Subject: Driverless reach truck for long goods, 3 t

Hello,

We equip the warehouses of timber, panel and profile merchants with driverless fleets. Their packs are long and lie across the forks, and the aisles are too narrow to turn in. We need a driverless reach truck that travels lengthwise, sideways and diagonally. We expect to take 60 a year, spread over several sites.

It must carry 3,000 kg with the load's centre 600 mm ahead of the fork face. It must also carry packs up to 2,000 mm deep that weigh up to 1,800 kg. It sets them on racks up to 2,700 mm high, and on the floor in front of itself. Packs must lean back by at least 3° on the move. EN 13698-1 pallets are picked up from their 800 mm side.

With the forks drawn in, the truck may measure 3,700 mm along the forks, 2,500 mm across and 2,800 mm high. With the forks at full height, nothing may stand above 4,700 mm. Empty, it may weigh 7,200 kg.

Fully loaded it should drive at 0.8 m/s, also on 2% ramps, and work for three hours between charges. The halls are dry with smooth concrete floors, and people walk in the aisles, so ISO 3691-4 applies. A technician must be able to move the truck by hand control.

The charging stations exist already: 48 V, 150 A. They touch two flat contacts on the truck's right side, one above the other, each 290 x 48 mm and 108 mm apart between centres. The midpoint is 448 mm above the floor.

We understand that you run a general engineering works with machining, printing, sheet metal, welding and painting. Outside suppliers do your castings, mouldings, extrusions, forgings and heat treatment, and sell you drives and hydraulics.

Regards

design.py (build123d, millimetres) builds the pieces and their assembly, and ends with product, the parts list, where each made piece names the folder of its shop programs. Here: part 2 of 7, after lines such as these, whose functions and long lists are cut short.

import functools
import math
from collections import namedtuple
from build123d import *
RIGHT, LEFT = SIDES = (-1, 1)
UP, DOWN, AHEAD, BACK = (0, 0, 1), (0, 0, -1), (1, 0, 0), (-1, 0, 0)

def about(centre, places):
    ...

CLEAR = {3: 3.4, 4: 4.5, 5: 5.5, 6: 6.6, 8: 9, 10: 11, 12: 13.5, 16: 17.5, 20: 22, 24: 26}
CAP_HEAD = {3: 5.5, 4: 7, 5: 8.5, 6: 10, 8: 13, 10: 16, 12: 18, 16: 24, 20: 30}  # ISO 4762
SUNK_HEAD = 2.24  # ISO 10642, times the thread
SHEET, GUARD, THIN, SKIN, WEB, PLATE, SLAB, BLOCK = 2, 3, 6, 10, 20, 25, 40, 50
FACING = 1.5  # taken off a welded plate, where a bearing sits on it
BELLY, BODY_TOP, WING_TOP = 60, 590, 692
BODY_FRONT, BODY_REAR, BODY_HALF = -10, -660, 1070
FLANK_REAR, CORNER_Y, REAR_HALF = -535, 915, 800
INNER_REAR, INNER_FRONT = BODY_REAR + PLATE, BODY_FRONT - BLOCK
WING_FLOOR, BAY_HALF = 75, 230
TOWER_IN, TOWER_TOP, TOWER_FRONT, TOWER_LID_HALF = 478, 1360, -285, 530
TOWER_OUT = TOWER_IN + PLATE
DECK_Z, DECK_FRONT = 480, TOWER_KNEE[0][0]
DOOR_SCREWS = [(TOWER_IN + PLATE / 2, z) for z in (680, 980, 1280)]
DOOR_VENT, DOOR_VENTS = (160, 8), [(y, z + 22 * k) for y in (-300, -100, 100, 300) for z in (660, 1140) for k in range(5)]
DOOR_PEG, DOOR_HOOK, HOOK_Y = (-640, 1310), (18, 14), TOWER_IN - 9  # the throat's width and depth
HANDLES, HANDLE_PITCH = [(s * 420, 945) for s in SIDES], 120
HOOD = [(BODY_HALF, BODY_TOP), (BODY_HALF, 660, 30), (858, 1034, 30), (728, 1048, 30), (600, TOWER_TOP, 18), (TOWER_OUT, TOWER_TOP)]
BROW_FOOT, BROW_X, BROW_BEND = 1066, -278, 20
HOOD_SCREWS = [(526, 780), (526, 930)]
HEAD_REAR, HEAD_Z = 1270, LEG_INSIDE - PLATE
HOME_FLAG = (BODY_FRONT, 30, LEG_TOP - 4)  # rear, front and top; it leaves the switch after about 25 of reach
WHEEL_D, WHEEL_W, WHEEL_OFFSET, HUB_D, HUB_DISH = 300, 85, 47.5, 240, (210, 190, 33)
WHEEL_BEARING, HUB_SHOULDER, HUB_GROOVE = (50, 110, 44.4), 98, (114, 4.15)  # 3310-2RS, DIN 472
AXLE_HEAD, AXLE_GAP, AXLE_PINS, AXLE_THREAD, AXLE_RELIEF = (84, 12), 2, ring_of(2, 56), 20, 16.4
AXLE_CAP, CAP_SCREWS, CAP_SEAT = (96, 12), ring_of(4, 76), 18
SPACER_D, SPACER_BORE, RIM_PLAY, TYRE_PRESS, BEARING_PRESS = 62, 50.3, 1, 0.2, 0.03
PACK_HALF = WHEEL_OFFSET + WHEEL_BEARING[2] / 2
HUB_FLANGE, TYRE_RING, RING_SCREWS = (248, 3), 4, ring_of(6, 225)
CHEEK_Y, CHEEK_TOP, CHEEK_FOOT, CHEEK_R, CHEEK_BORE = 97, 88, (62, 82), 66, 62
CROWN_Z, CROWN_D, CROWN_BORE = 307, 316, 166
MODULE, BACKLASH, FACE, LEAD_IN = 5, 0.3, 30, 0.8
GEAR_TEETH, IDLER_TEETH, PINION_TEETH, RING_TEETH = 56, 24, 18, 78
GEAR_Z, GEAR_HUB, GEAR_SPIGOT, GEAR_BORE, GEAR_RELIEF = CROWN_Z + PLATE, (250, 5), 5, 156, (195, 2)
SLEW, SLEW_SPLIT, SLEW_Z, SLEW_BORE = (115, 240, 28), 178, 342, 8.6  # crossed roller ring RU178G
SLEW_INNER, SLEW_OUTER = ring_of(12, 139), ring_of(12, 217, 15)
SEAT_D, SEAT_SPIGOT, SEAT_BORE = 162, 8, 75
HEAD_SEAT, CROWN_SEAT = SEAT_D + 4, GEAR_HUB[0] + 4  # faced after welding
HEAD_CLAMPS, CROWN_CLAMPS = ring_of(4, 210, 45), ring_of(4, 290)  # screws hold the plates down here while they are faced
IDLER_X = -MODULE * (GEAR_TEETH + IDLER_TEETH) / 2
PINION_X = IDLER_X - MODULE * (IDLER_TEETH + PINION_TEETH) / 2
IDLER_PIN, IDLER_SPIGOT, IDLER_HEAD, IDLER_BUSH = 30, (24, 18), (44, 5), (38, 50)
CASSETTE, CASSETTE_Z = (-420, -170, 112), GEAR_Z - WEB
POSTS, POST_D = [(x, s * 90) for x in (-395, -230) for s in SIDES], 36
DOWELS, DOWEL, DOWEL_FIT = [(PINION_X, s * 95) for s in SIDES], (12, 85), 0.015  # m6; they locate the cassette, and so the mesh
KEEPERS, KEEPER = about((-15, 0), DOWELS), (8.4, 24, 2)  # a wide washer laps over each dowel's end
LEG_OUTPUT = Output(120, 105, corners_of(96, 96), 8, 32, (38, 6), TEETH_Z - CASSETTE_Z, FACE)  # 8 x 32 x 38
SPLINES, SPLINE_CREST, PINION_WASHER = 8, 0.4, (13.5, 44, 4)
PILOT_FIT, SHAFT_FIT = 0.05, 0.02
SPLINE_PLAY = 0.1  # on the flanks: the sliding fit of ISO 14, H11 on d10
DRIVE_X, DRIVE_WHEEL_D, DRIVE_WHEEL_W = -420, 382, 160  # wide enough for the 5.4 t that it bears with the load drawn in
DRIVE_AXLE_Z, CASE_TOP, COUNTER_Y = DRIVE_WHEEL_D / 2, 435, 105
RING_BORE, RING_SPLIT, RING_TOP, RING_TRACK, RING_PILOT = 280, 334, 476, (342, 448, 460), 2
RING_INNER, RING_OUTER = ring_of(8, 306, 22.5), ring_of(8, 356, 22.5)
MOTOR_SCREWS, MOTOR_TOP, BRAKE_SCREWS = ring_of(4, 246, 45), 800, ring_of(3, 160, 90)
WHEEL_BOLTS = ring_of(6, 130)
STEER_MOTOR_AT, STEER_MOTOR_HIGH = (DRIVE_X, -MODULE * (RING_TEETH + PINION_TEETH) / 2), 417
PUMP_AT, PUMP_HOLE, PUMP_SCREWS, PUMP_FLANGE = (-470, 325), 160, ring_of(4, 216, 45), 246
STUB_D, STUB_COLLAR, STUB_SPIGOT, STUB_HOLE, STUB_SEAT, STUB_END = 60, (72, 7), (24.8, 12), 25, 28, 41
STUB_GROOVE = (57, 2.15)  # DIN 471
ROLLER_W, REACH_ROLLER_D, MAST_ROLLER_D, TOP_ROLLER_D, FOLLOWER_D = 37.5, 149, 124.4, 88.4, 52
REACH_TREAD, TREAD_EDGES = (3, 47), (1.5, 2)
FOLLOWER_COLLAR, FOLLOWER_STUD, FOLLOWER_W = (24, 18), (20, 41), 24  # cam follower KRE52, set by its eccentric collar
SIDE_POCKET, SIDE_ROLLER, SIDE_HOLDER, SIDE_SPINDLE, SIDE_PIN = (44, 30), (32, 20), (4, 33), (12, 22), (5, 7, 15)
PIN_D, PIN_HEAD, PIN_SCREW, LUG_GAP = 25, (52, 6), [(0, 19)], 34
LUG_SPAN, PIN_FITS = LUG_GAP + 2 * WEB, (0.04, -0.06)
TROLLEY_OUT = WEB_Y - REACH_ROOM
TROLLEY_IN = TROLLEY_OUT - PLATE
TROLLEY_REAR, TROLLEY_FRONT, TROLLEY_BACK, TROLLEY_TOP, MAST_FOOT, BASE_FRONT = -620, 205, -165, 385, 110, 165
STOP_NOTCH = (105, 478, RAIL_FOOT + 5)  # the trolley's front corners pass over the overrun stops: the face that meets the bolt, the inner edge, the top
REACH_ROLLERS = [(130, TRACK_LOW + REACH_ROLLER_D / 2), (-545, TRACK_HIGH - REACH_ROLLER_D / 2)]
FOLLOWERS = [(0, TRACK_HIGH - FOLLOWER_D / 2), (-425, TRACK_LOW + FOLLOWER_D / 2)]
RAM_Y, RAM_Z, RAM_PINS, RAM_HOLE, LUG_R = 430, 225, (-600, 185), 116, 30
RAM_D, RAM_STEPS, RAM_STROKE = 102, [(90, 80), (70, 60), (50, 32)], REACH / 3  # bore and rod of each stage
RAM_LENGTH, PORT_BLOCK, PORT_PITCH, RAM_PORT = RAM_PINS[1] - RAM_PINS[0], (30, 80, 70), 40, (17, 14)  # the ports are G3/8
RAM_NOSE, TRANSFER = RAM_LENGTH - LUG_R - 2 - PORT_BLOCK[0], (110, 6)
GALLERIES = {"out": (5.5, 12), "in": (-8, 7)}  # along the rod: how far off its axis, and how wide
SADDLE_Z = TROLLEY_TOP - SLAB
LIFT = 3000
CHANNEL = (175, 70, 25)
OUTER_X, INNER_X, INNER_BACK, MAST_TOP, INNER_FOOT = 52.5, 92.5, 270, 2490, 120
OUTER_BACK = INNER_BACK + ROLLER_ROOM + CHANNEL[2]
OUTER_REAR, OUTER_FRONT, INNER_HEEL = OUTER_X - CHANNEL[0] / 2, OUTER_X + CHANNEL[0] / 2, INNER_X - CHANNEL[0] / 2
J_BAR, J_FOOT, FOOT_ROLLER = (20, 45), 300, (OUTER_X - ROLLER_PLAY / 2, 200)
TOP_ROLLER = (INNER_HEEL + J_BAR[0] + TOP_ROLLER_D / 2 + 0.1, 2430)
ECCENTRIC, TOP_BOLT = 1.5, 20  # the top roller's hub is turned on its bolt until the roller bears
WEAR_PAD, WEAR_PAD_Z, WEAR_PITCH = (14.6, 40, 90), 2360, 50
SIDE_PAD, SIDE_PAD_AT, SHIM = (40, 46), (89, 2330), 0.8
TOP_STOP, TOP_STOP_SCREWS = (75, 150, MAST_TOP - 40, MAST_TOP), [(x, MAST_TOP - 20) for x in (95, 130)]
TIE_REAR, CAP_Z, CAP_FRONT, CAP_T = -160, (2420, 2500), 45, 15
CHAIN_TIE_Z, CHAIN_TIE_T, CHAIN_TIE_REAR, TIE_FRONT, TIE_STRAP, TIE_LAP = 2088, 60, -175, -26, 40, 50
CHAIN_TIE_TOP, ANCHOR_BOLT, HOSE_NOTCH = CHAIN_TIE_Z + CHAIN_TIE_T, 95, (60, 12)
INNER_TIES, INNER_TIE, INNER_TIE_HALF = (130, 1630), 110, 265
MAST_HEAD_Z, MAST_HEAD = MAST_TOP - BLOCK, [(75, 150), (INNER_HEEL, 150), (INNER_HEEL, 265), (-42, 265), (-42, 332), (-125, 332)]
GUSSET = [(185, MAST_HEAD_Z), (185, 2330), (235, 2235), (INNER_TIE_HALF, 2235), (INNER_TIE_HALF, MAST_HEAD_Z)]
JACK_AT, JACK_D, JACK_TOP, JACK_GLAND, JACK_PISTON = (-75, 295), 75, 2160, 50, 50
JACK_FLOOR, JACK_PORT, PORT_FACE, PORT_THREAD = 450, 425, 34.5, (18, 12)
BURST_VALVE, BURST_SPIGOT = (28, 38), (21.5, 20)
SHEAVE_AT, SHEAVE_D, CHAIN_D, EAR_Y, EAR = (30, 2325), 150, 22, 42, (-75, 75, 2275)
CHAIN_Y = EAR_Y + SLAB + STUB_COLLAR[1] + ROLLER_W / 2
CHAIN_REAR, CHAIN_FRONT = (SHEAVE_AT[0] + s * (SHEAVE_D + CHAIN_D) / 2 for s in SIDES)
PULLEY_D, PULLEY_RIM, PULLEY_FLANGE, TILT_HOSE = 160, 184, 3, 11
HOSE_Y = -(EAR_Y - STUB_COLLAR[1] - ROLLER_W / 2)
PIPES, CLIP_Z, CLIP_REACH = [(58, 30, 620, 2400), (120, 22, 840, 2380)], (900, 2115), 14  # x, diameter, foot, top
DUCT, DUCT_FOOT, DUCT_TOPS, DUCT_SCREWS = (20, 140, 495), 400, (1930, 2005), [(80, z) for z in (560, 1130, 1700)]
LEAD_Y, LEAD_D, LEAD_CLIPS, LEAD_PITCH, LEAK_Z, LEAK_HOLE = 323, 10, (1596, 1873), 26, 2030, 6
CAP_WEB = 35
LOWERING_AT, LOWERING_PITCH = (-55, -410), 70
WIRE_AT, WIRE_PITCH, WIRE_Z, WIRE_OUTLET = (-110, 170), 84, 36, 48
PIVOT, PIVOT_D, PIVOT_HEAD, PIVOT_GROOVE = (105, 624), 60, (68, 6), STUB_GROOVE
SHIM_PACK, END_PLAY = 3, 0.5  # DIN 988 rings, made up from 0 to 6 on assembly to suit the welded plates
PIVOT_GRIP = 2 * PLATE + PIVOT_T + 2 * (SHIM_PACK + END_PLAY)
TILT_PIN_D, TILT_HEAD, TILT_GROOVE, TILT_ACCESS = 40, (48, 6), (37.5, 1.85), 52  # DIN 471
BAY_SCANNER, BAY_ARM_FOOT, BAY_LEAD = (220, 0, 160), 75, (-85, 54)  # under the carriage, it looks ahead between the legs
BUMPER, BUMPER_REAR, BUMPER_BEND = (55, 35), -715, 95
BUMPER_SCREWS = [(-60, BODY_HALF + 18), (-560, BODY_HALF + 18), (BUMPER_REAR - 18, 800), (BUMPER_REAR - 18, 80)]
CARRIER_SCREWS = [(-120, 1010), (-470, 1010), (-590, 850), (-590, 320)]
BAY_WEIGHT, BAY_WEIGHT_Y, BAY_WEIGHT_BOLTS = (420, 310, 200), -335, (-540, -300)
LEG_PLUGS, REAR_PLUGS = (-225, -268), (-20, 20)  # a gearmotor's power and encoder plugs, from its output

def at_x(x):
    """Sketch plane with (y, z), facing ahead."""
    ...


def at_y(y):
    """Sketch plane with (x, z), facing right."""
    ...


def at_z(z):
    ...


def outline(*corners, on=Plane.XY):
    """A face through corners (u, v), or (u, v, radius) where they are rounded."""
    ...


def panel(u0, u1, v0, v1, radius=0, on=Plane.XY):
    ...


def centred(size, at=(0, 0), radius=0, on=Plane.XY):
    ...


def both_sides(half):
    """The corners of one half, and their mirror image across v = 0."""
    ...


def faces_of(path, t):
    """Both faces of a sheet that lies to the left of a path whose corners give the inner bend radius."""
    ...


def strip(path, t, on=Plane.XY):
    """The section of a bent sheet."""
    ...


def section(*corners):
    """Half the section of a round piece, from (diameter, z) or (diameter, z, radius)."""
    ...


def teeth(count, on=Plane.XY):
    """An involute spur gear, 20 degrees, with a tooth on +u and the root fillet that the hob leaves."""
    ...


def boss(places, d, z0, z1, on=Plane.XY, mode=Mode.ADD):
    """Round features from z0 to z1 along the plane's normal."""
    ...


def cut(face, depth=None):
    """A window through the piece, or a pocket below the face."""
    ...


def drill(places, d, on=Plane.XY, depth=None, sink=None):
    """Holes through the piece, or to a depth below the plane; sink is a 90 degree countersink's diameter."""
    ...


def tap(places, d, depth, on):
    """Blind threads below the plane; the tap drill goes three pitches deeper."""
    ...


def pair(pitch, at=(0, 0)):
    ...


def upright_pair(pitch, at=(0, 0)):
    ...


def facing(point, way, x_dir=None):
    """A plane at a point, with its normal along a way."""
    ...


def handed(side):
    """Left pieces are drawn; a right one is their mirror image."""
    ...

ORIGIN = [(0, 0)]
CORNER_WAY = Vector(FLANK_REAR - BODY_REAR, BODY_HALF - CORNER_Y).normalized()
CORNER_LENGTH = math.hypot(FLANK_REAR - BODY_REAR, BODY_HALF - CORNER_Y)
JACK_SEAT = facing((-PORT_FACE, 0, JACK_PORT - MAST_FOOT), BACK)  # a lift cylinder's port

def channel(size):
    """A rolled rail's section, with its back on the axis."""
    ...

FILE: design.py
def make_bay_weight():
    with BuildPart() as weight:
        extrude(panel(DRIVE_X - BAY_WEIGHT[0] / 2, DRIVE_X + BAY_WEIGHT[0] / 2, 0, BAY_WEIGHT[1], 10), BAY_WEIGHT[2])
        for x in BAY_WEIGHT_BOLTS:
            tap(ORIGIN, 20, 36, facing((x, 0, BAY_WEIGHT[2] / 2), (0, -1, 0)))
    return weight.part


# Hoods and door


def hood_y(z):
    """How far out the inside of the hood's upper side lies at a height."""
    (y0, z0, _), (y1, z1, _) = faces_of(HOOD, SHEET)[1][3:5]
    return y0 + (y1 - y0) * (z - z0) / (z1 - z0)


def hood_face(k):
    """The plane of the hood's k-th face from below, with u along X and v up the face, and the face's length."""
    start, end = (Vector(0, *c[:2]) for c in HOOD[k : k + 2])
    return Plane(start, AHEAD, Vector(AHEAD).cross(end - start)), (end - start).length


def make_hood_skin(side):
    with BuildPart() as skin:
        extrude(strip(HOOD, SHEET, at_x(BODY_REAR)), BODY_FRONT - BODY_REAR)
        slope, length = hood_face(1)
        bend, corner = 10, length * (BODY_HALF - CORNER_Y) / (BODY_HALF - HOOD[2][0])
        extrude(outline((BODY_REAR, bend), (FLANK_REAR + (BODY_REAR - FLANK_REAR) * bend / corner, bend), (BODY_REAR, corner), on=slope), 5, both=True, mode=Mode.SUBTRACT)
        extrude(panel(BODY_REAR, FLANK_REAR, -100, bend, on=slope), 60, both=True, mode=Mode.SUBTRACT)
        upper, length = hood_face(3)
        foot, bend = length * (BROW_FOOT - HOOD[3][1]) / (TOWER_TOP - HOOD[3][1]), length - 15
        brow = BODY_FRONT + (BROW_X - BODY_FRONT) * (bend - foot) / (length - foot)
        extrude(outline((BODY_FRONT, foot), (BODY_FRONT, bend), (brow, bend), on=upper), 5, both=True, mode=Mode.SUBTRACT)
        extrude(panel(brow, BODY_FRONT, bend, bend + 100, on=upper), 120, both=True, mode=Mode.SUBTRACT)
        handed(side)
    return skin.part


def make_hood_front(side):
    with BuildPart() as front:
        inside, edge, bend = faces_of(HOOD, SHEET + 0.1)[1], TOWER_OUT + SHEET, 10
        slope = Vector(BROW_X - BODY_FRONT, 0, TOWER_TOP - BROW_FOOT)
        brow, top = Plane((BODY_FRONT, 0, BROW_FOOT), (0, 1, 0), Vector(0, 1, 0).cross(slope)), slope.length - 4
        crease, waist = BROW_FOOT - bend, hood_y(BROW_FOOT + bend)
        sill = BODY_TOP + (WING_TOP - BODY_TOP) * (BODY_HALF - SKIN - edge) / (BODY_HALF - SKIN - TOWER_IN)
        extrude(outline((inside[0][0], BODY_TOP + 1), *inside[1:3], (inside[3][0] - 2, inside[3][1]), (waist, crease), (edge, crease), (edge, sill + 2), on=at_x(BODY_FRONT)), -SHEET)
        end = brow.from_local_coords((0, top))
        extrude(strip([(BODY_FRONT, crease), (BODY_FRONT, BROW_FOOT, BROW_BEND), (end.X, end.Z)], SHEET, at_y(edge)), edge - waist)
        extrude(outline((waist, bend), (hood_y(end.Z - 12) - 0.2, top - 16), (hood_y(end.Z) - 12, top), (waist, top), on=brow), 5, both=True, mode=Mode.SUBTRACT)
        drill(HOOD_SCREWS, CLEAR[6], at_x(BODY_FRONT), SHEET)
        handed(side)
    return front.part


def make_hood_back():
    with BuildPart() as back:
        inside = faces_of(HOOD, SHEET + 0.1)[1]
        (y0, z0, _), (y1, z1, _) = inside[1:3]
        edge = CORNER_Y - 1
        extrude(outline((TOWER_IN, BODY_TOP), (edge, BODY_TOP), (edge, z0 + (z1 - z0) * (edge - y0) / (y1 - y0)), *inside[2:5], (TOWER_IN, inside[5][1])), SHEET)
        drill(DOOR_SCREWS, CLEAR[8])
    return back.part


def make_hood_corner():
    with BuildPart() as corner:
        knee, start, end = HOOD[1][1] - 3, 2.5, CORNER_LENGTH - 0.5
        rise = (HOOD[2][1] - HOOD[1][1]) / (BODY_HALF - HOOD[2][0]) * CORNER_WAY.Y
        extrude(outline((start, BODY_TOP), (end, BODY_TOP), (end, knee + rise * end), (start, knee + rise * start)), SHEET)
    return corner.part


def make_rear_door():
    with BuildPart() as door:
        extrude(panel(-TOWER_OUT - 5, TOWER_OUT + 5, BODY_TOP + 4, TOWER_TOP - 2, 8), GUARD)
        cut([centred(DOOR_VENT, vent, DOOR_VENT[1] / 2) for vent in DOOR_VENTS])
        drill([(s * y, z) for s in SIDES for y, z in DOOR_SCREWS], CLEAR[8])
        drill([hole for handle in HANDLES for hole in upright_pair(HANDLE_PITCH, handle)], CLEAR[6])
    return door.part


def make_door_hook():
    """Hangs the door on a screw's head while its screws are out."""
    with BuildPart() as hook:
        (x, z), (wide, deep), r = DOOR_PEG, DOOR_HOOK, CAP_HEAD[10] / 2
        rear, front, seat = x - wide / 2, x + wide / 2, z + r
        extrude(outline((BODY_REAR, z - 20), (rear, z - 20), (rear, seat, r), (front, seat, r), (front, seat - deep), (front + 10, z), (front + 10, z + 25, 8), (BODY_REAR, z + 25)), THIN)
    return hook.part


def make_handle():
    """Bought: a bow handle."""
    with BuildPart() as handle:
        out = HANDLE_PITCH / 2 + 6
        extrude(strip([(out, 0), (out, 45, 10), (-out, 45, 10), (-out, 0)], 12, at_x(0)), 8, both=True)
        drill(upright_pair(HANDLE_PITCH), 6, at_z(12), 12)
    return handle.part


def make_bumper_carrier():
    with BuildPart() as carrier:
        proud = BUMPER[0] - 12
        extrude(outline((BODY_FRONT, BODY_HALF + proud), (BUMPER_REAR - proud, BODY_HALF + proud, BUMPER_BEND + proud), (BUMPER_REAR - proud, 1), (INNER_REAR, 1),
                        (INNER_REAR, BAY_HALF), (-560, BAY_HALF + 50), (-560, 980, 80), (BODY_FRONT, 980)), THIN)
        drill(BUMPER_SCREWS, CLEAR[6])
        drill(CARRIER_SCREWS, CLEAR[10])
    return carrier.part


def make_bumper():
    """Bought: a rubber switch edge on its own mounting rail."""
    with BuildPart() as bumper:
        extrude(strip([(BUMPER_REAR, 2), (BUMPER_REAR, BODY_HALF, BUMPER_BEND), (BODY_FRONT, BODY_HALF)], BUMPER[0]), BUMPER[1])
        nose = bumper.faces().filter_by(GeomType.CYLINDER).sort_by(SortBy.AREA)[-1].edges().filter_by(GeomType.CIRCLE)
        fillet(nose, 13)
        drill(BUMPER_SCREWS, 6)
    return bumper.part


# Front wheel units


def make_wheel_hub():
    with BuildPart() as hub:
        rim, dish, low = HUB_DISH
        seat, width, (flange, t) = WHEEL_BEARING[1] - BEARING_PRESS, WHEEL_BEARING[2], HUB_FLANGE
        face, d, (groove, slot) = WHEEL_W / 2, HUB_D + TYRE_PRESS, HUB_GROOVE
        revolve(section((HUB_SHOULDER, -low), (dish, -low), (rim, -face - t), (flange - 2, -face - t), (flange, 1 - face - t), (flange, -face), (d, -face), (d, face - 1), (d - 2, face),
                        (rim, face), (dish, low), (seat + 2, low), (seat, low - 1), (seat, -width / 2), (HUB_SHOULDER, -width / 2)), Axis.Z)
        boss(ORIGIN, groove, width / 2, width / 2 + slot, mode=Mode.SUBTRACT)
        tap(RING_SCREWS, 5, 10, at_z(face))
    return hub.part


def make_tyre_ring():
    """Shuts the tyre in against the hub's flange."""
    with BuildPart() as ring:
        boss(ORIGIN, HUB_FLANGE[0] + 4, 0, TYRE_RING)
        drill(ORIGIN, HUB_DISH[0] - 6)
        drill(RING_SCREWS, CLEAR[5], at_z(TYRE_RING), sink=5 * SUNK_HEAD)
    return ring.part


def make_tyre():
    """Bought: a polyurethane press-on band."""
    with BuildPart() as tyre:
        revolve(section((HUB_D, -WHEEL_W / 2), (WHEEL_D, -WHEEL_W / 2, 17), (WHEEL_D, WHEEL_W / 2, 17), (HUB_D, WHEEL_W / 2)), Axis.Z)
    return tyre.part


def make_ring(bore, outside, width, start=0.0):
    """Bought: a bearing ring, washer or bush."""
    with BuildPart() as ring:
        boss(ORIGIN, outside, start, start + width)
        drill(ORIGIN, bore)
    return ring.part


def make_circlip(bore, outside, t, start, lugs):
    """Bought: an open retaining ring; lugs is the circle on which its two eyes lie."""
    with BuildPart() as clip:
        eye, gap = (outside - bore) / 2.4, bore / 14
        eyes = upright_pair(gap + eye, (lugs / 2, 0))
        boss(ORIGIN, outside, start, start + t)
        drill(ORIGIN, bore)
        boss(eyes, 1.2 * eye, start, start + t)
        cut(panel(0, outside, -gap / 2, gap / 2))
        drill(eyes, eye / 2.5)
    return clip.part


def make_wheel_spacer():
    """Its rim lies in the hub, which holds it on the axis until the axle comes; z = 0 is the bearing's face."""
    with BuildPart() as spacer:
        rim, length = HUB_SHOULDER - RIM_PLAY, CHEEK_Y - PACK_HALF
        revolve(section((SPACER_BORE, 0), (SPACER_D, 0), (SPACER_D, 2), (rim, 2), (rim, 10), (SPACER_D, 10), (SPACER_D, length), (SPACER_BORE, length)), Axis.Z)
    return spacer.part


def make_centre_spacer():
    """Its rim lies in both hubs, clear of their circlips."""
    with BuildPart() as spacer:
        rim, half = WHEEL_BEARING[1] - RIM_PLAY, WHEEL_OFFSET - WHEEL_BEARING[2] / 2
        edge = half - HUB_GROOVE[1] - 1
        revolve(section(*both_sides([(SPACER_BORE, half), (SPACER_D, half), (SPACER_D, edge), (rim - 2, edge), (rim, edge - 1)])), Axis.Z)
    return spacer.part


def axle_steps():
    """How far under the axle's head its shoulder, the end of its seat, its thread and its tip lie."""
    head = CHEEK_Y + PLATE + AXLE_GAP
    seat = head + CHEEK_Y + CAP_SEAT - 2
    return PACK_HALF - head, -seat, -seat - 4, 1 - head - CHEEK_Y - PLATE - AXLE_CAP[1]


def make_axle():
    """Its shoulder slides in the outer cheek and clamps both bearings against the cap, whatever the welded fork's width."""
    with BuildPart() as axle:
        (head, t), d, collar, m = AXLE_HEAD, WHEEL_BEARING[0] - 0.01, CHEEK_BORE - 0.05, AXLE_THREAD
        shoulder, seat, thread, tip = axle_steps()
        revolve(section((0, t), (head - 8, t), (head, t - 4), (head, 0), (collar, 0), (collar, shoulder + 1), (collar - 2, shoulder), (d, shoulder), (d, seat + 3), (d - 4, seat),
                        (AXLE_RELIEF, seat), (AXLE_RELIEF, thread), (m, thread), (m, tip + 1.5), (m - 3, tip), (0, tip)), Axis.Z)
        drill(AXLE_PINS, 8, at_z(t), 8)  # for a pin socket
    return axle.part


def make_axle_cap():
    """A flanged bush in the inner cheek, with the axle's seat and thread; z = 0 is the cheek's outer face."""
    with BuildPart() as cap:
        (flange, t), d, seat = AXLE_CAP, CHEEK_BORE - 0.03, WHEEL_BEARING[0] + 0.05
        revolve(section((AXLE_THREAD, t), (flange - 2, t), (flange, t - 1), (flange, 0), (d, 0), (d, 1 - PLATE), (d - 2, -PLATE), (seat + 2, -PLATE), (seat, 1 - PLATE),
                        (seat, CAP_SEAT - PLATE), (AXLE_THREAD, CAP_SEAT - PLATE)), Axis.Z)
        drill(CAP_SCREWS, CLEAR[6], at_z(t), sink=6 * SUNK_HEAD)
    return cap.part


def make_fork_cheek():
    with BuildPart() as cheek:
        x, z = CHEEK_FOOT
        extrude(outline((-CHEEK_TOP, CROWN_Z), (-x, z, CHEEK_R), (x, z, CHEEK_R), (CHEEK_TOP, CROWN_Z)), PLATE)
        drill([(0, WHEEL_D / 2)], CHEEK_BORE)
        drill(about((0, WHEEL_D / 2), CAP_SCREWS), 6)  # in the outer cheek the axle's head covers them
    return cheek.part


def make_fork_crown():
    """Round, and wider than the gear, to keep fingers and grit from its teeth. The gear's seat is faced after welding."""
    with BuildPart() as crown:
        boss(ORIGIN, CROWN_D, 0, PLATE)
        drill(ORIGIN, CROWN_BORE)
        drill(ORIGIN, CROWN_SEAT, at_z(PLATE), FACING)
        drill(CROWN_CLAMPS, CLEAR[6])
        tap(SLEW_OUTER, 8, 16.5, at_z(PLATE - FACING))
    return crown.part


def make_steering_gear():
    with BuildPart() as gear:
        (hub, t), seat = GEAR_HUB, SLEW_Z - GEAR_Z
        extrude(teeth(GEAR_TEETH, at_z(t)), FACE)
        boss(ORIGIN, hub, -FACING, t)
        boss(ORIGIN, CROWN_BORE - 1.2, -GEAR_SPIGOT, -FACING)
        revolve(section((0, -GEAR_SPIGOT), (GEAR_BORE, -GEAR_SPIGOT), (GEAR_BORE, seat - GEAR_RELIEF[1]), (GEAR_RELIEF[0], seat - GEAR_RELIEF[1]), (GEAR_RELIEF[0], seat),
                        (SLEW[1], seat), (SLEW[1], t + FACE - 1), (SLEW[1] + 2, t + FACE), (0, t + FACE)), Axis.Z, mode=Mode.SUBTRACT)
        drill(SLEW_OUTER, CLEAR[8])
    return gear.part


def make_slew_ring(outer):
    """Bought: one ring of the crossed roller bearing; their counterbores face opposite ways."""
    with BuildPart() as ring:
        bore, outside, height = SLEW
        places = SLEW_OUTER if outer else SLEW_INNER
        boss(ORIGIN, outside if outer else SLEW_SPLIT - 0.1, 0, height)
        drill(ORIGIN, SLEW_SPLIT if outer else bore)
        drill(places, CLEAR[8])
        drill(places, 14, at_z(height if outer else SLEW_BORE), SLEW_BORE)
    return ring.part


def make_ring_seat():
    """Centres the slewing ring's bore under the leg head."""
    with BuildPart() as seat:
        t, low, high = HEAD_Z + FACING - SLEW_Z - SLEW[2], SLEW[0] - 0.01, SLEW[0] - PILOT_FIT
        revolve(section((SEAT_BORE, -SEAT_SPIGOT), (low - 2, -SEAT_SPIGOT), (low, 1 - SEAT_SPIGOT), (low, 0), (SEAT_D, 0), (SEAT_D, t), (high, t),
                        (high, t + SEAT_SPIGOT - 1), (high - 2, t + SEAT_SPIGOT), (SEAT_BORE, t + SEAT_SPIGOT)), Axis.Z)
        drill(SLEW_INNER, CLEAR[8])
    return seat.part


def make_cassette():
    with BuildPart() as plate:
        (rear, front, half), seat = CASSETTE, LEG_OUTPUT.pilot + PILOT_FIT
        extrude(panel(rear, front, -half, half, 20), WEB)
        drill(ORIGIN, seat, facing((PINION_X, 0, 0), DOWN), sink=seat + 2 * LEAD_IN)
        drill(about((PINION_X, 0), LEG_OUTPUT.screws), CLEAR[LEG_OUTPUT.thread])
        drill(DOWELS, DOWEL[0])
        drill(KEEPERS, 8)
        drill([(IDLER_X, 0)], IDLER_SPIGOT[0])
        drill(POSTS, CLEAR[16])
    return plate.part


def make_cassette_post():
    with BuildPart() as post:
        boss(ORIGIN, POST_D, 0, HEAD_Z - GEAR_Z)
        drill(ORIGIN, CLEAR[16])
    return post.part


def make_dowel():
    """Bought: a dowel pin with a thread for its puller."""
    with BuildPart() as dowel:
        d, length = DOWEL[0] + DOWEL_FIT, DOWEL[1]
        revolve(section((0, 10), (6, 10), (6, 0), (d, 0), (d, length - 2), (d - 1.5, length), (0, length)), Axis.Z)
    return dowel.part


def make_idler():
    with BuildPart() as idler:
        extrude(teeth(IDLER_TEETH), FACE)
        drill(ORIGIN, IDLER_BUSH[0], at_z(FACE), sink=IDLER_BUSH[0] + 1)
    return idler.part


def make_idler_bush():
    """Bought: a self-lubricating flanged bush."""
    with BuildPart() as bush:
        d, flange, t = IDLER_BUSH[0] + 0.04, IDLER_BUSH[1], GEAR_HUB[1] - 0.2
        revolve(section((IDLER_PIN, -t), (flange, -t), (flange, 0), (d, 0), (d, FACE - 0.5), (d - 1, FACE), (IDLER_PIN, FACE)), Axis.Z)
    return bush.part


def make_idler_pin():
    with BuildPart() as pin:
        d, spigot, low, high = IDLER_PIN - 0.07, IDLER_SPIGOT[0] - 0.03, -IDLER_SPIGOT[1], GEAR_HUB[1] + FACE + 0.3
        head, t = IDLER_HEAD
        revolve(section((0, low), (spigot - 2, low), (spigot, low + 1), (spigot, 0), (d, 0), (d, high), (head, high), (head, high + t - 1), (head - 2, high + t), (0, high + t)), Axis.Z)
        tap(ORIGIN, 12, 28, facing((0, 0, low), DOWN))
    return pin.part


def spline_outline(minor, major, wide):
    """The corners of an ISO 14 spline, whose crests are flat."""
    root = math.sqrt(minor**2 - wide**2) / 2
    tooth = [Vector(root, -wide / 2), Vector(major / 2, -wide / 2), Vector(major / 2, wide / 2), Vector(root, wide / 2)]
    return [tuple(corner.rotate(Axis.Z, 360 * k / SPLINES))[:2] for k in range(SPLINES) for corner in tooth]


def make_pinion(output):
    with BuildPart() as pinion:
        bore, (major, wide) = output.shaft + SHAFT_FIT, output.spline
        extrude(teeth(PINION_TEETH), output.face)
        drill(ORIGIN, bore, facing((0, 0, 0), DOWN), sink=bore + 2 * LEAD_IN)
        cut(outline(*spline_outline(bore - 1, major, wide)))
    return pinion.part


def make_gearmotor_shaft(output):
    """Bought: the splined output of a steering gearmotor; z = 0 is the flange face."""
    with BuildPart() as shaft:
        (major, wide), end = output.spline, output.shoulder + output.face - 0.5
        boss(ORIGIN, major + 8, -60, output.shoulder)
        boss(ORIGIN, output.shaft, output.shoulder, end)
        extrude(outline(*spline_outline(output.shaft - 1, major - 2 * SPLINE_CREST, wide - SPLINE_PLAY), on=at_z(output.shoulder)), end - output.shoulder)
        drill(ORIGIN, 12, at_z(end), 28)
    return shaft.part


def make_gearmotor_case(output):
    """Bought: planetary gear, servo motor, brake and encoder; in the legs the motor lies at a right angle."""
    with BuildPart() as case:
        angled, pilot = output == LEG_OUTPUT, output.pilot
        extrude(centred((output.flange, output.flange), radius=10), -15)
        revolve(section((0, 0), (pilot, 0), (pilot, 5), (pilot - 2, 6), (0, 6)), Axis.Z)
        boss(ORIGIN, pilot + 5, -15, -100 if angled else -170)
        if angled:
            extrude(centred((110, 110), radius=12, on=at_z(-100)), -100)
            extrude(centred((80, 80), (0, -150), 10, at_x(-55)), -195)
            boss([(0, -150)], 74, -250, -290, at_x(0))
            boss([(LEG_PLUGS[0], 0)], 26, -112, -85)
            boss([(LEG_PLUGS[1], 0)], 14, -116, -85)
        else:
            extrude(centred((100, 100), radius=12, on=at_z(-170)), -185)
            boss(ORIGIN, 92, -355, -395)
            boss([(REAR_PLUGS[0], 0)], 30, -395, -STEER_MOTOR_HIGH)
            boss([(REAR_PLUGS[1], 0)], 14, -395, -STEER_MOTOR_HIGH)
        drill(ORIGIN, output.spline[0] + 8.1, at_z(6), 66.5)
        drill(output.screws, output.thread if angled else CLEAR[output.thread], depth=15)
    return case.part


# Drive unit: all bought, drawn about the steering axis


def make_drive_ring_inner():
    with BuildPart() as ring:
        boss(ORIGIN, RING_SPLIT - 0.1, CASE_TOP + 5, DECK_Z + RING_PILOT)
        boss(ORIGIN, RING_TRACK[0] - 0.1, RING_TRACK[1] + 0.05, RING_TRACK[2] - 0.05)
        drill(ORIGIN, RING_BORE)
        drill(RING_INNER, 12)
    return ring.part


def make_drive_ring_outer():
    with BuildPart() as ring:
        extrude(teeth(RING_TEETH, at_z(CASE_TOP)), RING_TOP - CASE_TOP)
        drill(ORIGIN, RING_SPLIT)
        boss(ORIGIN, *RING_TRACK, mode=Mode.SUBTRACT)
        drill(RING_OUTER, CLEAR[10])
        drill(RING_OUTER, 17, at_z(RING_TOP), 11)
    return ring.part


def make_gearbox_case():
    with BuildPart() as case:
        axle = [(0, DRIVE_AXLE_Z)]
        boss(ORIGIN, 390, 390, CASE_TOP)
        extrude(outline((-100, DRIVE_AXLE_Z), (100, DRIVE_AXLE_Z), (70, 390), (-70, 390), on=at_y(160)), 76)
        boss(axle, 240, 0, 76, at_y(160))
        boss(axle, 130, 0, 72, at_y(84))
        boss(ORIGIN, 46, 404, CASE_TOP, mode=Mode.SUBTRACT)
        boss([(0, COUNTER_Y)], 166, 405, 427, mode=Mode.SUBTRACT)
        boss([(0, COUNTER_Y)], 26.1, 262, 405, mode=Mode.SUBTRACT)
        boss(axle, 70.1, 0, 140, at_y(152), Mode.SUBTRACT)
        boss(axle, 210, 0, 24, at_y(141), Mode.SUBTRACT)
        drill(RING_OUTER, 10, at_z(CASE_TOP), 24)
        drill(MOTOR_SCREWS, 10, at_z(CASE_TOP), 20)
    return case.part


def make_gearbox_pinion():
    with BuildPart() as pinion:
        boss(ORIGIN, 44, 406, 432)
        drill(ORIGIN, 28)
    return pinion.part


def make_countershaft():
    """The helical wheel above, the bevel pinion below."""
    with BuildPart() as shaft:
        boss(ORIGIN, 165, 406, 426)
        boss(ORIGIN, 26, 263, 406)
    return shaft.part


def make_wheel_shaft():
    """The crown wheel, its shaft and the wheel flange, along the wheel's axis; +z is the wheel's free side."""
    with BuildPart() as shaft:
        boss(ORIGIN, 208, -140, -118.5)
        boss(ORIGIN, 70, -151, -10)
        boss(ORIGIN, 165, -10, 10)
        boss(ORIGIN, 90, 10, 22)
        drill(WHEEL_BOLTS, 12, at_z(10), 20)
    return shaft.part


def make_drive_wheel():
    with BuildPart() as wheel:
        half = DRIVE_WHEEL_W / 2
        revolve(section((90.1, 10), (280, 10), (290, -half), (DRIVE_WHEEL_D, -half, 15), (DRIVE_WHEEL_D, half, 15), (290, half), (280, 26), (90.1, 26)), Axis.Z)
        drill(WHEEL_BOLTS, CLEAR[12])
    return wheel.part


def ribs(d, z0, z1, count):
    """Cooling slots round a motor's end shield."""
    with Locations((0, 0, (z0 + z1) / 2)), PolarLocations(d / 2, count):
        Box(16, 12, z1 - z0, mode=Mode.SUBTRACT)


def make_traction_stator():
    with BuildPart() as stator:
        boss(ORIGIN, 270, 0, 18)
        boss(ORIGIN, 215, 18, 290)
        boss(ORIGIN, 226, 290, MOTOR_TOP - CASE_TOP)
        ribs(226, 302, 352, 20)
        extrude(centred((40, 90), (-118, 0), 6, at_z(220)), 60)  # terminal board
        boss(ORIGIN, 121, 60, 280, mode=Mode.SUBTRACT)
        drill(ORIGIN, 28.1)
        drill(MOTOR_SCREWS, CLEAR[10], at_z(18), 18)
        drill(BRAKE_SCREWS, 8, at_z(MOTOR_TOP - CASE_TOP), 20)
    return stator.part


def make_traction_rotor():
    with BuildPart() as rotor:
        boss(ORIGIN, 28, -29, MOTOR_TOP - CASE_TOP + 25)
        boss(ORIGIN, 120, 60.5, 279.5)
    return rotor.part


def make_brake():
    with BuildPart() as brake:
        revolve(section((40, 0), (190, 0), (190, 62), (184, 65), (60, 65), (60, 30), (40, 30)), Axis.Z)
        boss(ORIGIN, 132, 7.8, 18.2, mode=Mode.SUBTRACT)
        drill(BRAKE_SCREWS, CLEAR[8])
    return brake.part


def make_pump_motor():
    """The gear pump hangs under the motor's flange."""
    with BuildPart() as motor:
        boss(ORIGIN, PUMP_FLANGE, 0, 16)
        boss(ORIGIN, 180, 16, 290)
        boss(ORIGIN, 192, 290, 360)
        ribs(192, 300, 348, 18)
        extrude(centred((36, 80), (-100, 0), 6, at_z(220)), 55)
        boss(ORIGIN, 120, -30, 0)
        extrude(centred((100, 104), radius=18, on=at_z(-30)), -105)
        boss([(0, -65)], 44, 0, 30, at_y(74))
        boss([(0, -100)], 34, 45, 72, at_x(0))
        drill(PUMP_SCREWS, CLEAR[10], at_z(16), 16)
    return motor.part

# Rollers and pins


def make_stub():
    """A roller's stub shaft, with a pocket for a side roller; z = 0 is the face that it is welded to."""
    with BuildPart() as stub:
        (spigot, depth), (collar, t), (groove, slot) = STUB_SPIGOT, STUB_COLLAR, STUB_GROOVE
        d, seat = STUB_D - 0.02, t + STUB_SEAT
        revolve(section((0, -depth), (spigot - 2, -depth), (spigot, 1 - depth), (spigot, 0), (collar, 0), (collar, t), (d, t), (d, STUB_END - 1), (d - 2, STUB_END), (0, STUB_END)), Axis.Z)
        revolve(section((groove, seat), (STUB_D, seat), (STUB_D, seat + slot), (groove, seat + slot)), Axis.Z, mode=Mode.SUBTRACT)
        drill(ORIGIN, SIDE_POCKET[0], at_z(STUB_END), SIDE_POCKET[1], sink=SIDE_POCKET[0] + 2 * LEAD_IN)
        drill(ORIGIN, SIDE_SPINDLE[0])
        drill([(SIDE_PIN[2], 0)], SIDE_PIN[0], at_z(STUB_END - SIDE_POCKET[1]), SIDE_PIN[1])
    return stub.part


def make_side_roller():
    """Bought: a side-thrust roller in its holder; z = 0 is its crest. A pin keeps it rolling along X, and a captive spindle sets it from behind the stub."""
    with BuildPart() as roller:
        (d, wide), (top, foot), (thread, length), (pin, proud, offset) = SIDE_ROLLER, SIDE_HOLDER, SIDE_SPINDLE, SIDE_PIN
        boss(ORIGIN, SIDE_POCKET[0] - 0.2, -foot, -top)
        boss([(0, -d / 2)], d, -wide / 2, wide / 2, at_y(0))
        boss([(offset, 0)], pin - 0.2, -foot - proud, -foot)
        boss(ORIGIN, thread, -foot - length, -foot)
        extrude(hexagon(thread / 2, -foot - length), 6, mode=Mode.SUBTRACT)
    return roller.part


def make_mast_roller():
    """Bought: the outer ring of a sealed mast roller."""
    with BuildPart() as roller:
        low, d = STUB_COLLAR[1], MAST_ROLLER_D
        revolve(section((80.1, low), (d, low, 3), (d, low + ROLLER_W, 6), (88, low + ROLLER_W), (88, low + STUB_SEAT), (80.1, low + STUB_SEAT)), Axis.Z)
    return roller.part


def make_reach_roller():
    """Bought: the outer ring of a sealed support roller, whose wide tread overhangs the stub's collar."""
    with BuildPart() as roller:
        (inner, outer), low, d = REACH_TREAD, STUB_COLLAR[1], REACH_ROLLER_D
        revolve(section((80.1, low), (88, low), (88, inner), (d, inner, TREAD_EDGES[0]), (d, outer, TREAD_EDGES[1]), (88, outer), (88, low + STUB_SEAT), (80.1, low + STUB_SEAT)), Axis.Z)
    return roller.part


def make_chain_sheave():
    """Bought: the flanged outer ring of a chain roller."""
    with BuildPart() as sheave:
        low, high, rim = STUB_COLLAR[1], STUB_COLLAR[1] + ROLLER_W, SHEAVE_D + CHAIN_D
        revolve(section((80.1, low), (rim, low), (rim, low + 2.5), (SHEAVE_D, low + 2.5), (SHEAVE_D, high - 2.5), (rim, high - 2.5), (rim, high), (88, high), (88, low + STUB_SEAT), (80.1, low + STUB_SEAT)), Axis.Z)
    return sheave.part


def make_hose_pulley():
    with BuildPart() as pulley:
        low, high, hub = STUB_COLLAR[1] + 0.2, STUB_COLLAR[1] + ROLLER_W, STUB_COLLAR[1] + STUB_SEAT - 0.2
        revolve(section((STUB_D + 0.2, low), (PULLEY_RIM, low), (PULLEY_RIM, high), (88, high), (88, hub), (STUB_D + 0.2, hub)), Axis.Z)
        revolve(section((PULLEY_D, low + PULLEY_FLANGE), (PULLEY_RIM, low + PULLEY_FLANGE), (PULLEY_RIM, high - PULLEY_FLANGE), (PULLEY_D, high - PULLEY_FLANGE)), Axis.Z, mode=Mode.SUBTRACT)
    return pulley.part


def make_roller_hub():
    """Bought: the eccentric, tapped hub of a bolt-on mast roller, with flats for a spanner."""
    with BuildPart() as hub:
        boss(ORIGIN, 55, 0, 42)
        extrude(hexagon(60), 3.5)
        drill([(ECCENTRIC, 0)], TOP_BOLT, at_z(34), 34)
    return hub.part


def make_follower_stud():
    """Bought: the stud of a cam follower, with a socket at each end, so that it is set from inside the trolley."""
    with BuildPart() as stud:
        boss(ORIGIN, FOLLOWER_STUD[0], -FOLLOWER_STUD[1], 0)
        boss(ORIGIN, FOLLOWER_COLLAR[0] - 0.02, -FOLLOWER_COLLAR[1], 0)
        boss(ORIGIN, 36, 0, FOLLOWER_W + 1.6)
        extrude(hexagon(10, FOLLOWER_W + 1.6), -8, mode=Mode.SUBTRACT)
        extrude(hexagon(8, -FOLLOWER_STUD[1]), 8, mode=Mode.SUBTRACT)
    return stud.part


def pin_section(nominal, head, seat, grip, groove):
    """A headed pin: tight under the head for the length of its seat, a running fit on through its grip, and a circlip groove beyond."""
    end, (tight, d) = grip + groove[1] + 4, (nominal + fit for fit in PIN_FITS)
    return section((0, head[1]), (head[0] - 2, head[1]), (head[0], head[1] - 1), (head[0], 0), (tight, 0), (tight, 1 - seat), (d, -seat), (d, -grip), (groove[0], -grip),
                   (groove[0], -grip - groove[1]), (d, -grip - groove[1]), (d, 1 - end), (d - 2, -end), (0, -end))


def make_clevis_pin():
    """Slides in by hand, is kept by a screw through its flange, and has a thread for a puller."""
    with BuildPart() as pin:
        (flange, t), d, end = PIN_HEAD, PIN_D + PIN_FITS[1], LUG_SPAN + 3
        revolve(section((0, t), (flange - 2, t), (flange, t - 1), (flange, 0), (d, 0), (d, 1 - end), (d - 2, -end), (0, -end)), Axis.Z)
        drill(PIN_SCREW, CLEAR[6])
        tap(ORIGIN, 8, 14, at_z(PIN_HEAD[1]))
    return pin.part


def tilt_grip(clevis):
    """From under a tilt pin's head to its groove: both ribs, and a pack of shims."""
    return clevis.gap + 2 * clevis.rib + SHIM_PACK + END_PLAY


def make_tilt_pin(clevis):
    with BuildPart() as pin:
        revolve(pin_section(TILT_PIN_D, TILT_HEAD, clevis.rib, tilt_grip(clevis), TILT_GROOVE), Axis.Z)
    return pin.part


def make_pivot_pin():
    with BuildPart() as pin:
        revolve(pin_section(PIVOT_D, PIVOT_HEAD, 2 * PLATE, PIVOT_GRIP, PIVOT_GROOVE), Axis.Z)
    return pin.part


# Reach trolley


def make_trolley_side():
    """The flag on its upper edge is the home switch's target."""
    with BuildPart() as plate:
        face, _, sill = STOP_NOTCH
        extrude(outline((TROLLEY_REAR, MAST_FOOT + 60), (TROLLEY_REAR + 50, MAST_FOOT + 8), (TROLLEY_BACK - 40, MAST_FOOT + 8), (TROLLEY_BACK, MAST_FOOT), (face, MAST_FOOT), (face, sill, 5),
                        (TROLLEY_FRONT - 30, sill), (TROLLEY_FRONT, MAST_FOOT + 45), (TROLLEY_FRONT, TROLLEY_TOP - 40), (TROLLEY_FRONT - 40, TROLLEY_TOP), (TROLLEY_REAR + 70, TROLLEY_TOP),
                        (TROLLEY_REAR, TROLLEY_TOP - 70)), PLATE)
        extrude(panel(*HOME_FLAG[:2], TROLLEY_TOP, HOME_FLAG[2]), PLATE)
        drill(REACH_ROLLERS, STUB_HOLE)
        drill(FOLLOWERS, FOLLOWER_COLLAR[0])
    return plate.part


def make_trolley_base():
    with BuildPart() as base:
        face, edge, _ = STOP_NOTCH
        extrude(outline(*both_sides([(TROLLEY_BACK, TROLLEY_OUT), (face, TROLLEY_OUT), (face, edge, 8), (BASE_FRONT, edge)])), SLAB)
        drill([(JACK_AT[0], s * JACK_AT[1]) for s in SIDES], CLEAR[12], facing((0, 0, 0), DOWN), sink=12 * SUNK_HEAD)
    return base.part


def make_trolley_back():
    with BuildPart() as back:
        extrude(panel(-TROLLEY_IN, TROLLEY_IN, MAST_FOOT, SADDLE_Z), PLATE)
        drill([(RAM_Y, RAM_Z)], RAM_HOLE)
    return back.part


def round_the_jack(front):
    """The edge of a tie from the outer rail's web, round the lift cylinder, to the middle."""
    x, y = JACK_AT
    r = JACK_D / 2 + 2.5
    return [(OUTER_REAR, OUTER_BACK), (OUTER_REAR, y + r), (x - r, y + r, r), (x - r, y - r, r), (front, y - r)]


def make_saddle():
    """Ties the outer rails to the trolley's side plates."""
    with BuildPart() as saddle:
        extrude(outline(*both_sides([(TROLLEY_BACK, TROLLEY_IN), (OUTER_FRONT, TROLLEY_IN), (OUTER_FRONT, OUTER_BACK), *round_the_jack(TIE_FRONT)])), SLAB)
        tap([hole for s in SIDES for hole in upright_pair(WIRE_PITCH, (WIRE_AT[0], s * WIRE_AT[1]))], 6, 14, at_z(SLAB))
        tap(pair(LOWERING_PITCH, LOWERING_AT), 8, 18, at_z(SLAB))
        drill([BAY_LEAD], 20)
    return saddle.part


def make_wall_lug():
    with BuildPart() as lug:
        root = INNER_REAR - RAM_PINS[0]
        extrude(outline((root, -LUG_R), (LUG_R, -LUG_R, LUG_R), (LUG_R, LUG_R, LUG_R), (root, LUG_R)), WEB)
        drill(ORIGIN, PIN_D)
        drill(PIN_SCREW, 6)
    return lug.part


def make_trolley_lug():
    with BuildPart() as lug:
        root = TROLLEY_IN - RAM_Y
        extrude(outline((-LUG_R, root), (-LUG_R, -LUG_R, LUG_R - 1), (LUG_R, -LUG_R, LUG_R - 1), (LUG_R, LUG_R), (TROLLEY_FRONT - RAM_PINS[1], root)), WEB)
        drill(ORIGIN, PIN_D)
        drill(PIN_SCREW, 6)
    return lug.part


def eye(x, neck, on, d=PIN_D, r=23, wide=LUG_GAP - 1):
    """A cylinder's pin eye at x, joined to it at neck."""
    way = math.copysign(r, x - neck)
    extrude(outline((neck, -r), (x + way, -r, r), (x + way, r, r), (neck, r), on=on), wide / 2, both=True)
    drill([(x, 0)], d, on)


def ram_bore(k, mouth):
    """The chamber in which the k-th stage runs, and its gland."""
    bore, rod = RAM_STEPS[k]
    boss(ORIGIN, bore, 45 + 9 * k, 90 + 10 * k + RAM_STROKE, at_x(0), Mode.SUBTRACT)
    boss(ORIGIN, rod + 0.1, 45 + 10 * k, mouth, at_x(0), Mode.SUBTRACT)


def ram_piston(k, end):
    bore, rod = RAM_STEPS[k]
    boss(ORIGIN, bore - 0.1, 45 + 10 * k, 90 + 10 * k, at_x(0))
    boss(ORIGIN, rod, 90 + 10 * k, end, at_x(0))


def make_ram_barrel():
    """Bought, like the stages, the rod and its port block: the telescopic reach cylinder, drawn from the barrel's pin on the trolley."""
    with BuildPart() as barrel:
        boss(ORIGIN, RAM_D, 32, RAM_NOSE - 8, at_x(0))
        ram_bore(0, RAM_NOSE)
        eye(0, 33, Plane.XY)
    return barrel.part


def make_ram_stage(k):
    """The oil drives the barrel out first, and holds the stages against the port block. It passes on through the floor to push, and through the transfer hole to pull."""
    with BuildPart() as stage:
        ram_piston(k, RAM_NOSE)
        ram_bore(k + 1, RAM_NOSE)
        drill(ORIGIN, 20, at_x(0))
        drill([(TRANSFER[0] + 10 * k, 0)], TRANSFER[1])
    return stage.part


def make_ram_rod():
    """Stands still. One gallery opens in the piston's face, and drives the mast out; the other opens behind the piston, and draws it in."""
    with BuildPart() as rod:
        (out_y, out_d), (in_y, in_d), cross = GALLERIES["out"], GALLERIES["in"], TRANSFER[0] + 10 * (len(RAM_STEPS) - 1)
        ram_piston(2, RAM_NOSE)
        drill([(out_y, 0)], out_d, at_x(0))
        drill([(in_y, 0)], in_d, at_x(RAM_NOSE), RAM_NOSE - cross + in_d)
        drill([(cross, in_y)], TRANSFER[1])
    return rod.part


def make_port_block():
    """The rod's end, with both ports on top; its square tang bears on the rear wall."""
    with BuildPart() as block:
        (long, wide, high), middle = PORT_BLOCK, RAM_NOSE + PORT_BLOCK[0] / 2
        extrude(centred((wide, high), radius=5, on=at_x(RAM_NOSE)), long)
        extrude(panel(RAM_NOSE + long, RAM_PINS[1] - INNER_REAR - 0.2, -23, 23), LUG_GAP / 2 - 0.5, both=True)
        drill([(RAM_LENGTH, 0)], PIN_D)
        for y, d in GALLERIES.values():
            port = math.copysign(PORT_PITCH / 2, y)
            drill([(middle, port)], RAM_PORT[0], at_z(high / 2), RAM_PORT[1])
            drill([(middle, port)], d - 1, at_z(high / 2), (high + d) / 2)
            boss([(middle, 0)], d - 2, -port, -y, at_y(0), Mode.SUBTRACT)
            boss([(y, 0)], d, RAM_NOSE, middle + d / 2, at_x(0), Mode.SUBTRACT)
    return block.part


# Mast


def make_outer_rail(side):
    with BuildPart() as rail:
        def on_web(places):
            return [(-side * (x - OUTER_X), z - MAST_FOOT) for x, z in places]

        extrude(channel(CHANNEL), MAST_TOP - MAST_FOOT)
        drill(on_web([(TOP_ROLLER[0], TOP_ROLLER[1] + ECCENTRIC)]), TOP_BOLT + 0.2, at_y(0), CHANNEL[2])  # close, so that the bolt takes the roller's load in shear
        drill(on_web(upright_pair(WEAR_PITCH, (OUTER_REAR + CHANNEL[2] + WEAR_PAD[0] / 2, WEAR_PAD_Z))), CLEAR[6], at_y(0), CHANNEL[2])
        drill(on_web([SIDE_PAD_AT]), CLEAR[10], at_y(0), CHANNEL[2])
        if side == RIGHT:
            tap(on_web([(x - d / 2 - CLIP_REACH, z) for x, d, *_ in PIPES for z in CLIP_Z]), 8, 15, at_y(0))
        else:
            tap(on_web(DUCT_SCREWS), 8, 15, at_y(0))
            for z in LEAD_CLIPS:
                tap(pair(LEAD_PITCH), 5, 12, facing((-CHANNEL[0] / 2, OUTER_BACK - LEAD_Y, z - MAST_FOOT), BACK))
    return rail.part


def make_inner_rail(side):
    with BuildPart() as rail:
        extrude(channel(CHANNEL), MAST_TOP - INNER_FOOT)
        for places, d in (([FOOT_ROLLER], STUB_HOLE), (TOP_STOP_SCREWS, 12)):
            drill([(-side * (x - INNER_X), z - INNER_FOOT) for x, z in places], d, at_y(0), CHANNEL[2])
    return rail.part


def make_top_stop():
    """Shuts the inner rail over the carriage's upper roller, so that the carriage stays in on slack chains."""
    with BuildPart() as stop:
        extrude(panel(*TOP_STOP, 3), PLATE)
        drill(TOP_STOP_SCREWS, CLEAR[12])
    return stop.part


def make_j_bar():
    """The inner rail's outer flange, on which the top roller runs."""
    with BuildPart() as bar:
        extrude(centred(J_BAR), MAST_TOP - J_FOOT)
    return bar.part


def make_wear_pad():
    with BuildPart() as pad:
        t, wide, high = WEAR_PAD
        extrude(centred((high, wide)), t)
        for u, _ in pair(WEAR_PITCH):
            tap(ORIGIN, 6, 18, facing((u, wide / 2, t / 2), (0, 1, 0)))
    return pad.part


def make_side_pad():
    """Guides the inner rail sideways at the top of the outer one."""
    with BuildPart() as pad:
        d, length = SIDE_PAD
        revolve(section((0, 0), (d, 0), (d, length - 1.5), (d - 3, length), (0, length)), Axis.Z)
        tap(ORIGIN, 10, 24, facing((0, 0, 0), DOWN))
    return pad.part


def make_pad_shim():
    with BuildPart() as shim:
        boss(ORIGIN, SIDE_PAD[0], 0, SHIM)
        drill(ORIGIN, CLEAR[10])
    return shim.part


def hose_notch(x):
    """The way of the tilt hoses through a plate's front edge, where they rise at x."""
    wide, deep = HOSE_NOTCH
    cut(panel(x - deep, x + 100, HOSE_Y - wide / 2, HOSE_Y + wide / 2, deep))


def make_chain_tie():
    """Holds the chains' fixed ends, and cages the tops of the lift cylinders."""
    with BuildPart() as tie:
        strap, lap = OUTER_BACK + TIE_STRAP, OUTER_REAR + TIE_LAP
        extrude(outline(*both_sides([(CHAIN_TIE_REAR, strap, 50), (lap, strap, 25), (lap, OUTER_BACK), *round_the_jack(TIE_FRONT)])), CHAIN_TIE_T)
        drill([(CHAIN_REAR, s * CHAIN_Y) for s in SIDES], CLEAR[20])
        hose_notch(CHAIN_REAR)
        drill([WIRE_AT], 12)
    return tie.part


def make_cap_side():
    with BuildPart() as plate:
        low, high = CAP_Z
        extrude(outline((TIE_REAR, low), (OUTER_REAR, low, 150), (CAP_FRONT, low + 25), (CAP_FRONT, high, 8), (TIE_REAR, high)), CAP_T)
    return plate.part


def make_cap_web():
    """Stiffens the outer rail's head, from the chain tie to the cap."""
    with BuildPart() as web:
        extrude(panel(OUTER_REAR - CAP_WEB, OUTER_REAR, CHAIN_TIE_TOP, CAP_Z[0]), THIN)
    return web.part


def make_cap_bar():
    with BuildPart() as bar:
        extrude(panel(-OUTER_BACK, OUTER_BACK, *CAP_Z), PLATE)
    return bar.part


def make_inner_tie():
    with BuildPart() as tie:
        extrude(panel(-INNER_TIE_HALF, INNER_TIE_HALF, 0, INNER_TIE), PLATE)
    return tie.part


def make_mast_head():
    with BuildPart() as head:
        extrude(outline(*both_sides(MAST_HEAD)), BLOCK)
        drill([(JACK_AT[0], s * JACK_AT[1]) for s in SIDES], CLEAR[12], at_z(BLOCK), sink=12 * SUNK_HEAD)
    return head.part


def make_head_gusset():
    with BuildPart() as gusset:
        extrude(outline(*GUSSET), PLATE)
    return gusset.part


def make_sheave_ear():
    with BuildPart() as ear:
        rear, front, foot = EAR
        extrude(outline((rear, MAST_HEAD_Z), (2 * SHEAVE_AT[0] - front, foot, 40), (front, foot, 40), (front, MAST_HEAD_Z)), SLAB)
        drill([SHEAVE_AT], STUB_HOLE)
    return ear.part


def make_jack_barrel():
    """Bought, like its rod: a lift cylinder of 60 bore on a foot tube. Its port faces back, and is drilled through to the chamber's floor."""
    with BuildPart() as barrel:
        top, floor, port = (z - MAST_FOOT for z in (JACK_TOP, JACK_FLOOR, JACK_PORT))
        boss(ORIGIN, JACK_D, 0, top)
        boss(ORIGIN, 60, floor, top - JACK_GLAND, mode=Mode.SUBTRACT)
        boss(ORIGIN, 50.1, top - JACK_GLAND, top, mode=Mode.SUBTRACT)
        boss(ORIGIN, 60, 40, 2 * port - floor, mode=Mode.SUBTRACT)
        boss(ORIGIN, BURST_VALVE[0] + 2, 0, 5, JACK_SEAT, Mode.SUBTRACT)
        drill(ORIGIN, PORT_THREAD[0], JACK_SEAT, PORT_THREAD[1] + 2)
        drill(ORIGIN, 10, JACK_SEAT, PORT_FACE)
        boss(ORIGIN, 12, port - 6, floor, mode=Mode.SUBTRACT)
        drill(ORIGIN, 12, at_z(28), 28)
    return barrel.part


def make_jack_rod():
    """A stop tube over the piston ends the stroke with the seal still under the leak port."""
    with BuildPart() as rod:
        foot, stop, top = (z - MAST_FOOT for z in (JACK_FLOOR, JACK_TOP - JACK_GLAND - LIFT / 2, MAST_HEAD_Z))
        boss(ORIGIN, 59.9, foot, foot + JACK_PISTON)
        boss(ORIGIN, 57, foot + JACK_PISTON, stop)
        boss(ORIGIN, 50, stop, top)
        drill(ORIGIN, 12, at_z(top), 28)
    return rod.part


def make_burst_valve():
    """Bought: a banjo hose-burst valve, screwed into a lift cylinder's port."""
    with BuildPart() as valve:
        (d, length), (at, reach) = BURST_VALVE, BURST_SPIGOT
        boss(ORIGIN, PORT_THREAD[0], -PORT_THREAD[1], 0)
        boss(ORIGIN, d, 0, length - 6)
        extrude(hexagon(22, length - 6), 6)
        boss([(0, at)], 16, 0, reach, at_x(0))
        drill(ORIGIN, 10, at_z(at + 5), at + 5 + PORT_THREAD[1])
        drill([(0, at)], 8, at_x(reach), reach)
    return valve.part


def make_chain_anchor():
    """Bought: an M20 anchor bolt with the comb for a leaf chain; z = 0 is the top of its plate."""
    with BuildPart() as anchor:
        boss(ORIGIN, 20, -ANCHOR_BOLT, 30)
        extrude(outline((-16, 30), (16, 30), (16, 75, 14), (-16, 75, 14), on=at_y(0)), 15, both=True)
        for y in (-10.2, -3.4, 3.4, 10.2):
            cut(centred((40, 3.4), (0, y), on=at_z(75)), 28)
        boss([(0, 60)], 8, -17, 17, at_y(0))
    return anchor.part


def make_pipe(k):
    """0 takes the right lift cylinder's leak oil down; 1 is an empty conduit, for a camera or lamp on the mast top."""
    with BuildPart() as pipe:
        _, d, foot, top = PIPES[k]
        boss(ORIGIN, d, 0, top - foot)
        drill(ORIGIN, d - 2 * SHEET)
        if k == 0:
            drill(ORIGIN, LEAK_HOLE, facing((-d / 2, 0, LEAK_Z - foot), BACK), 2 * SHEET)
    return pipe.part


def make_pipe_cap():
    with BuildPart() as cap:
        boss(ORIGIN, PIPES[0][1] - SHEET, 0, GUARD)
    return cap.part
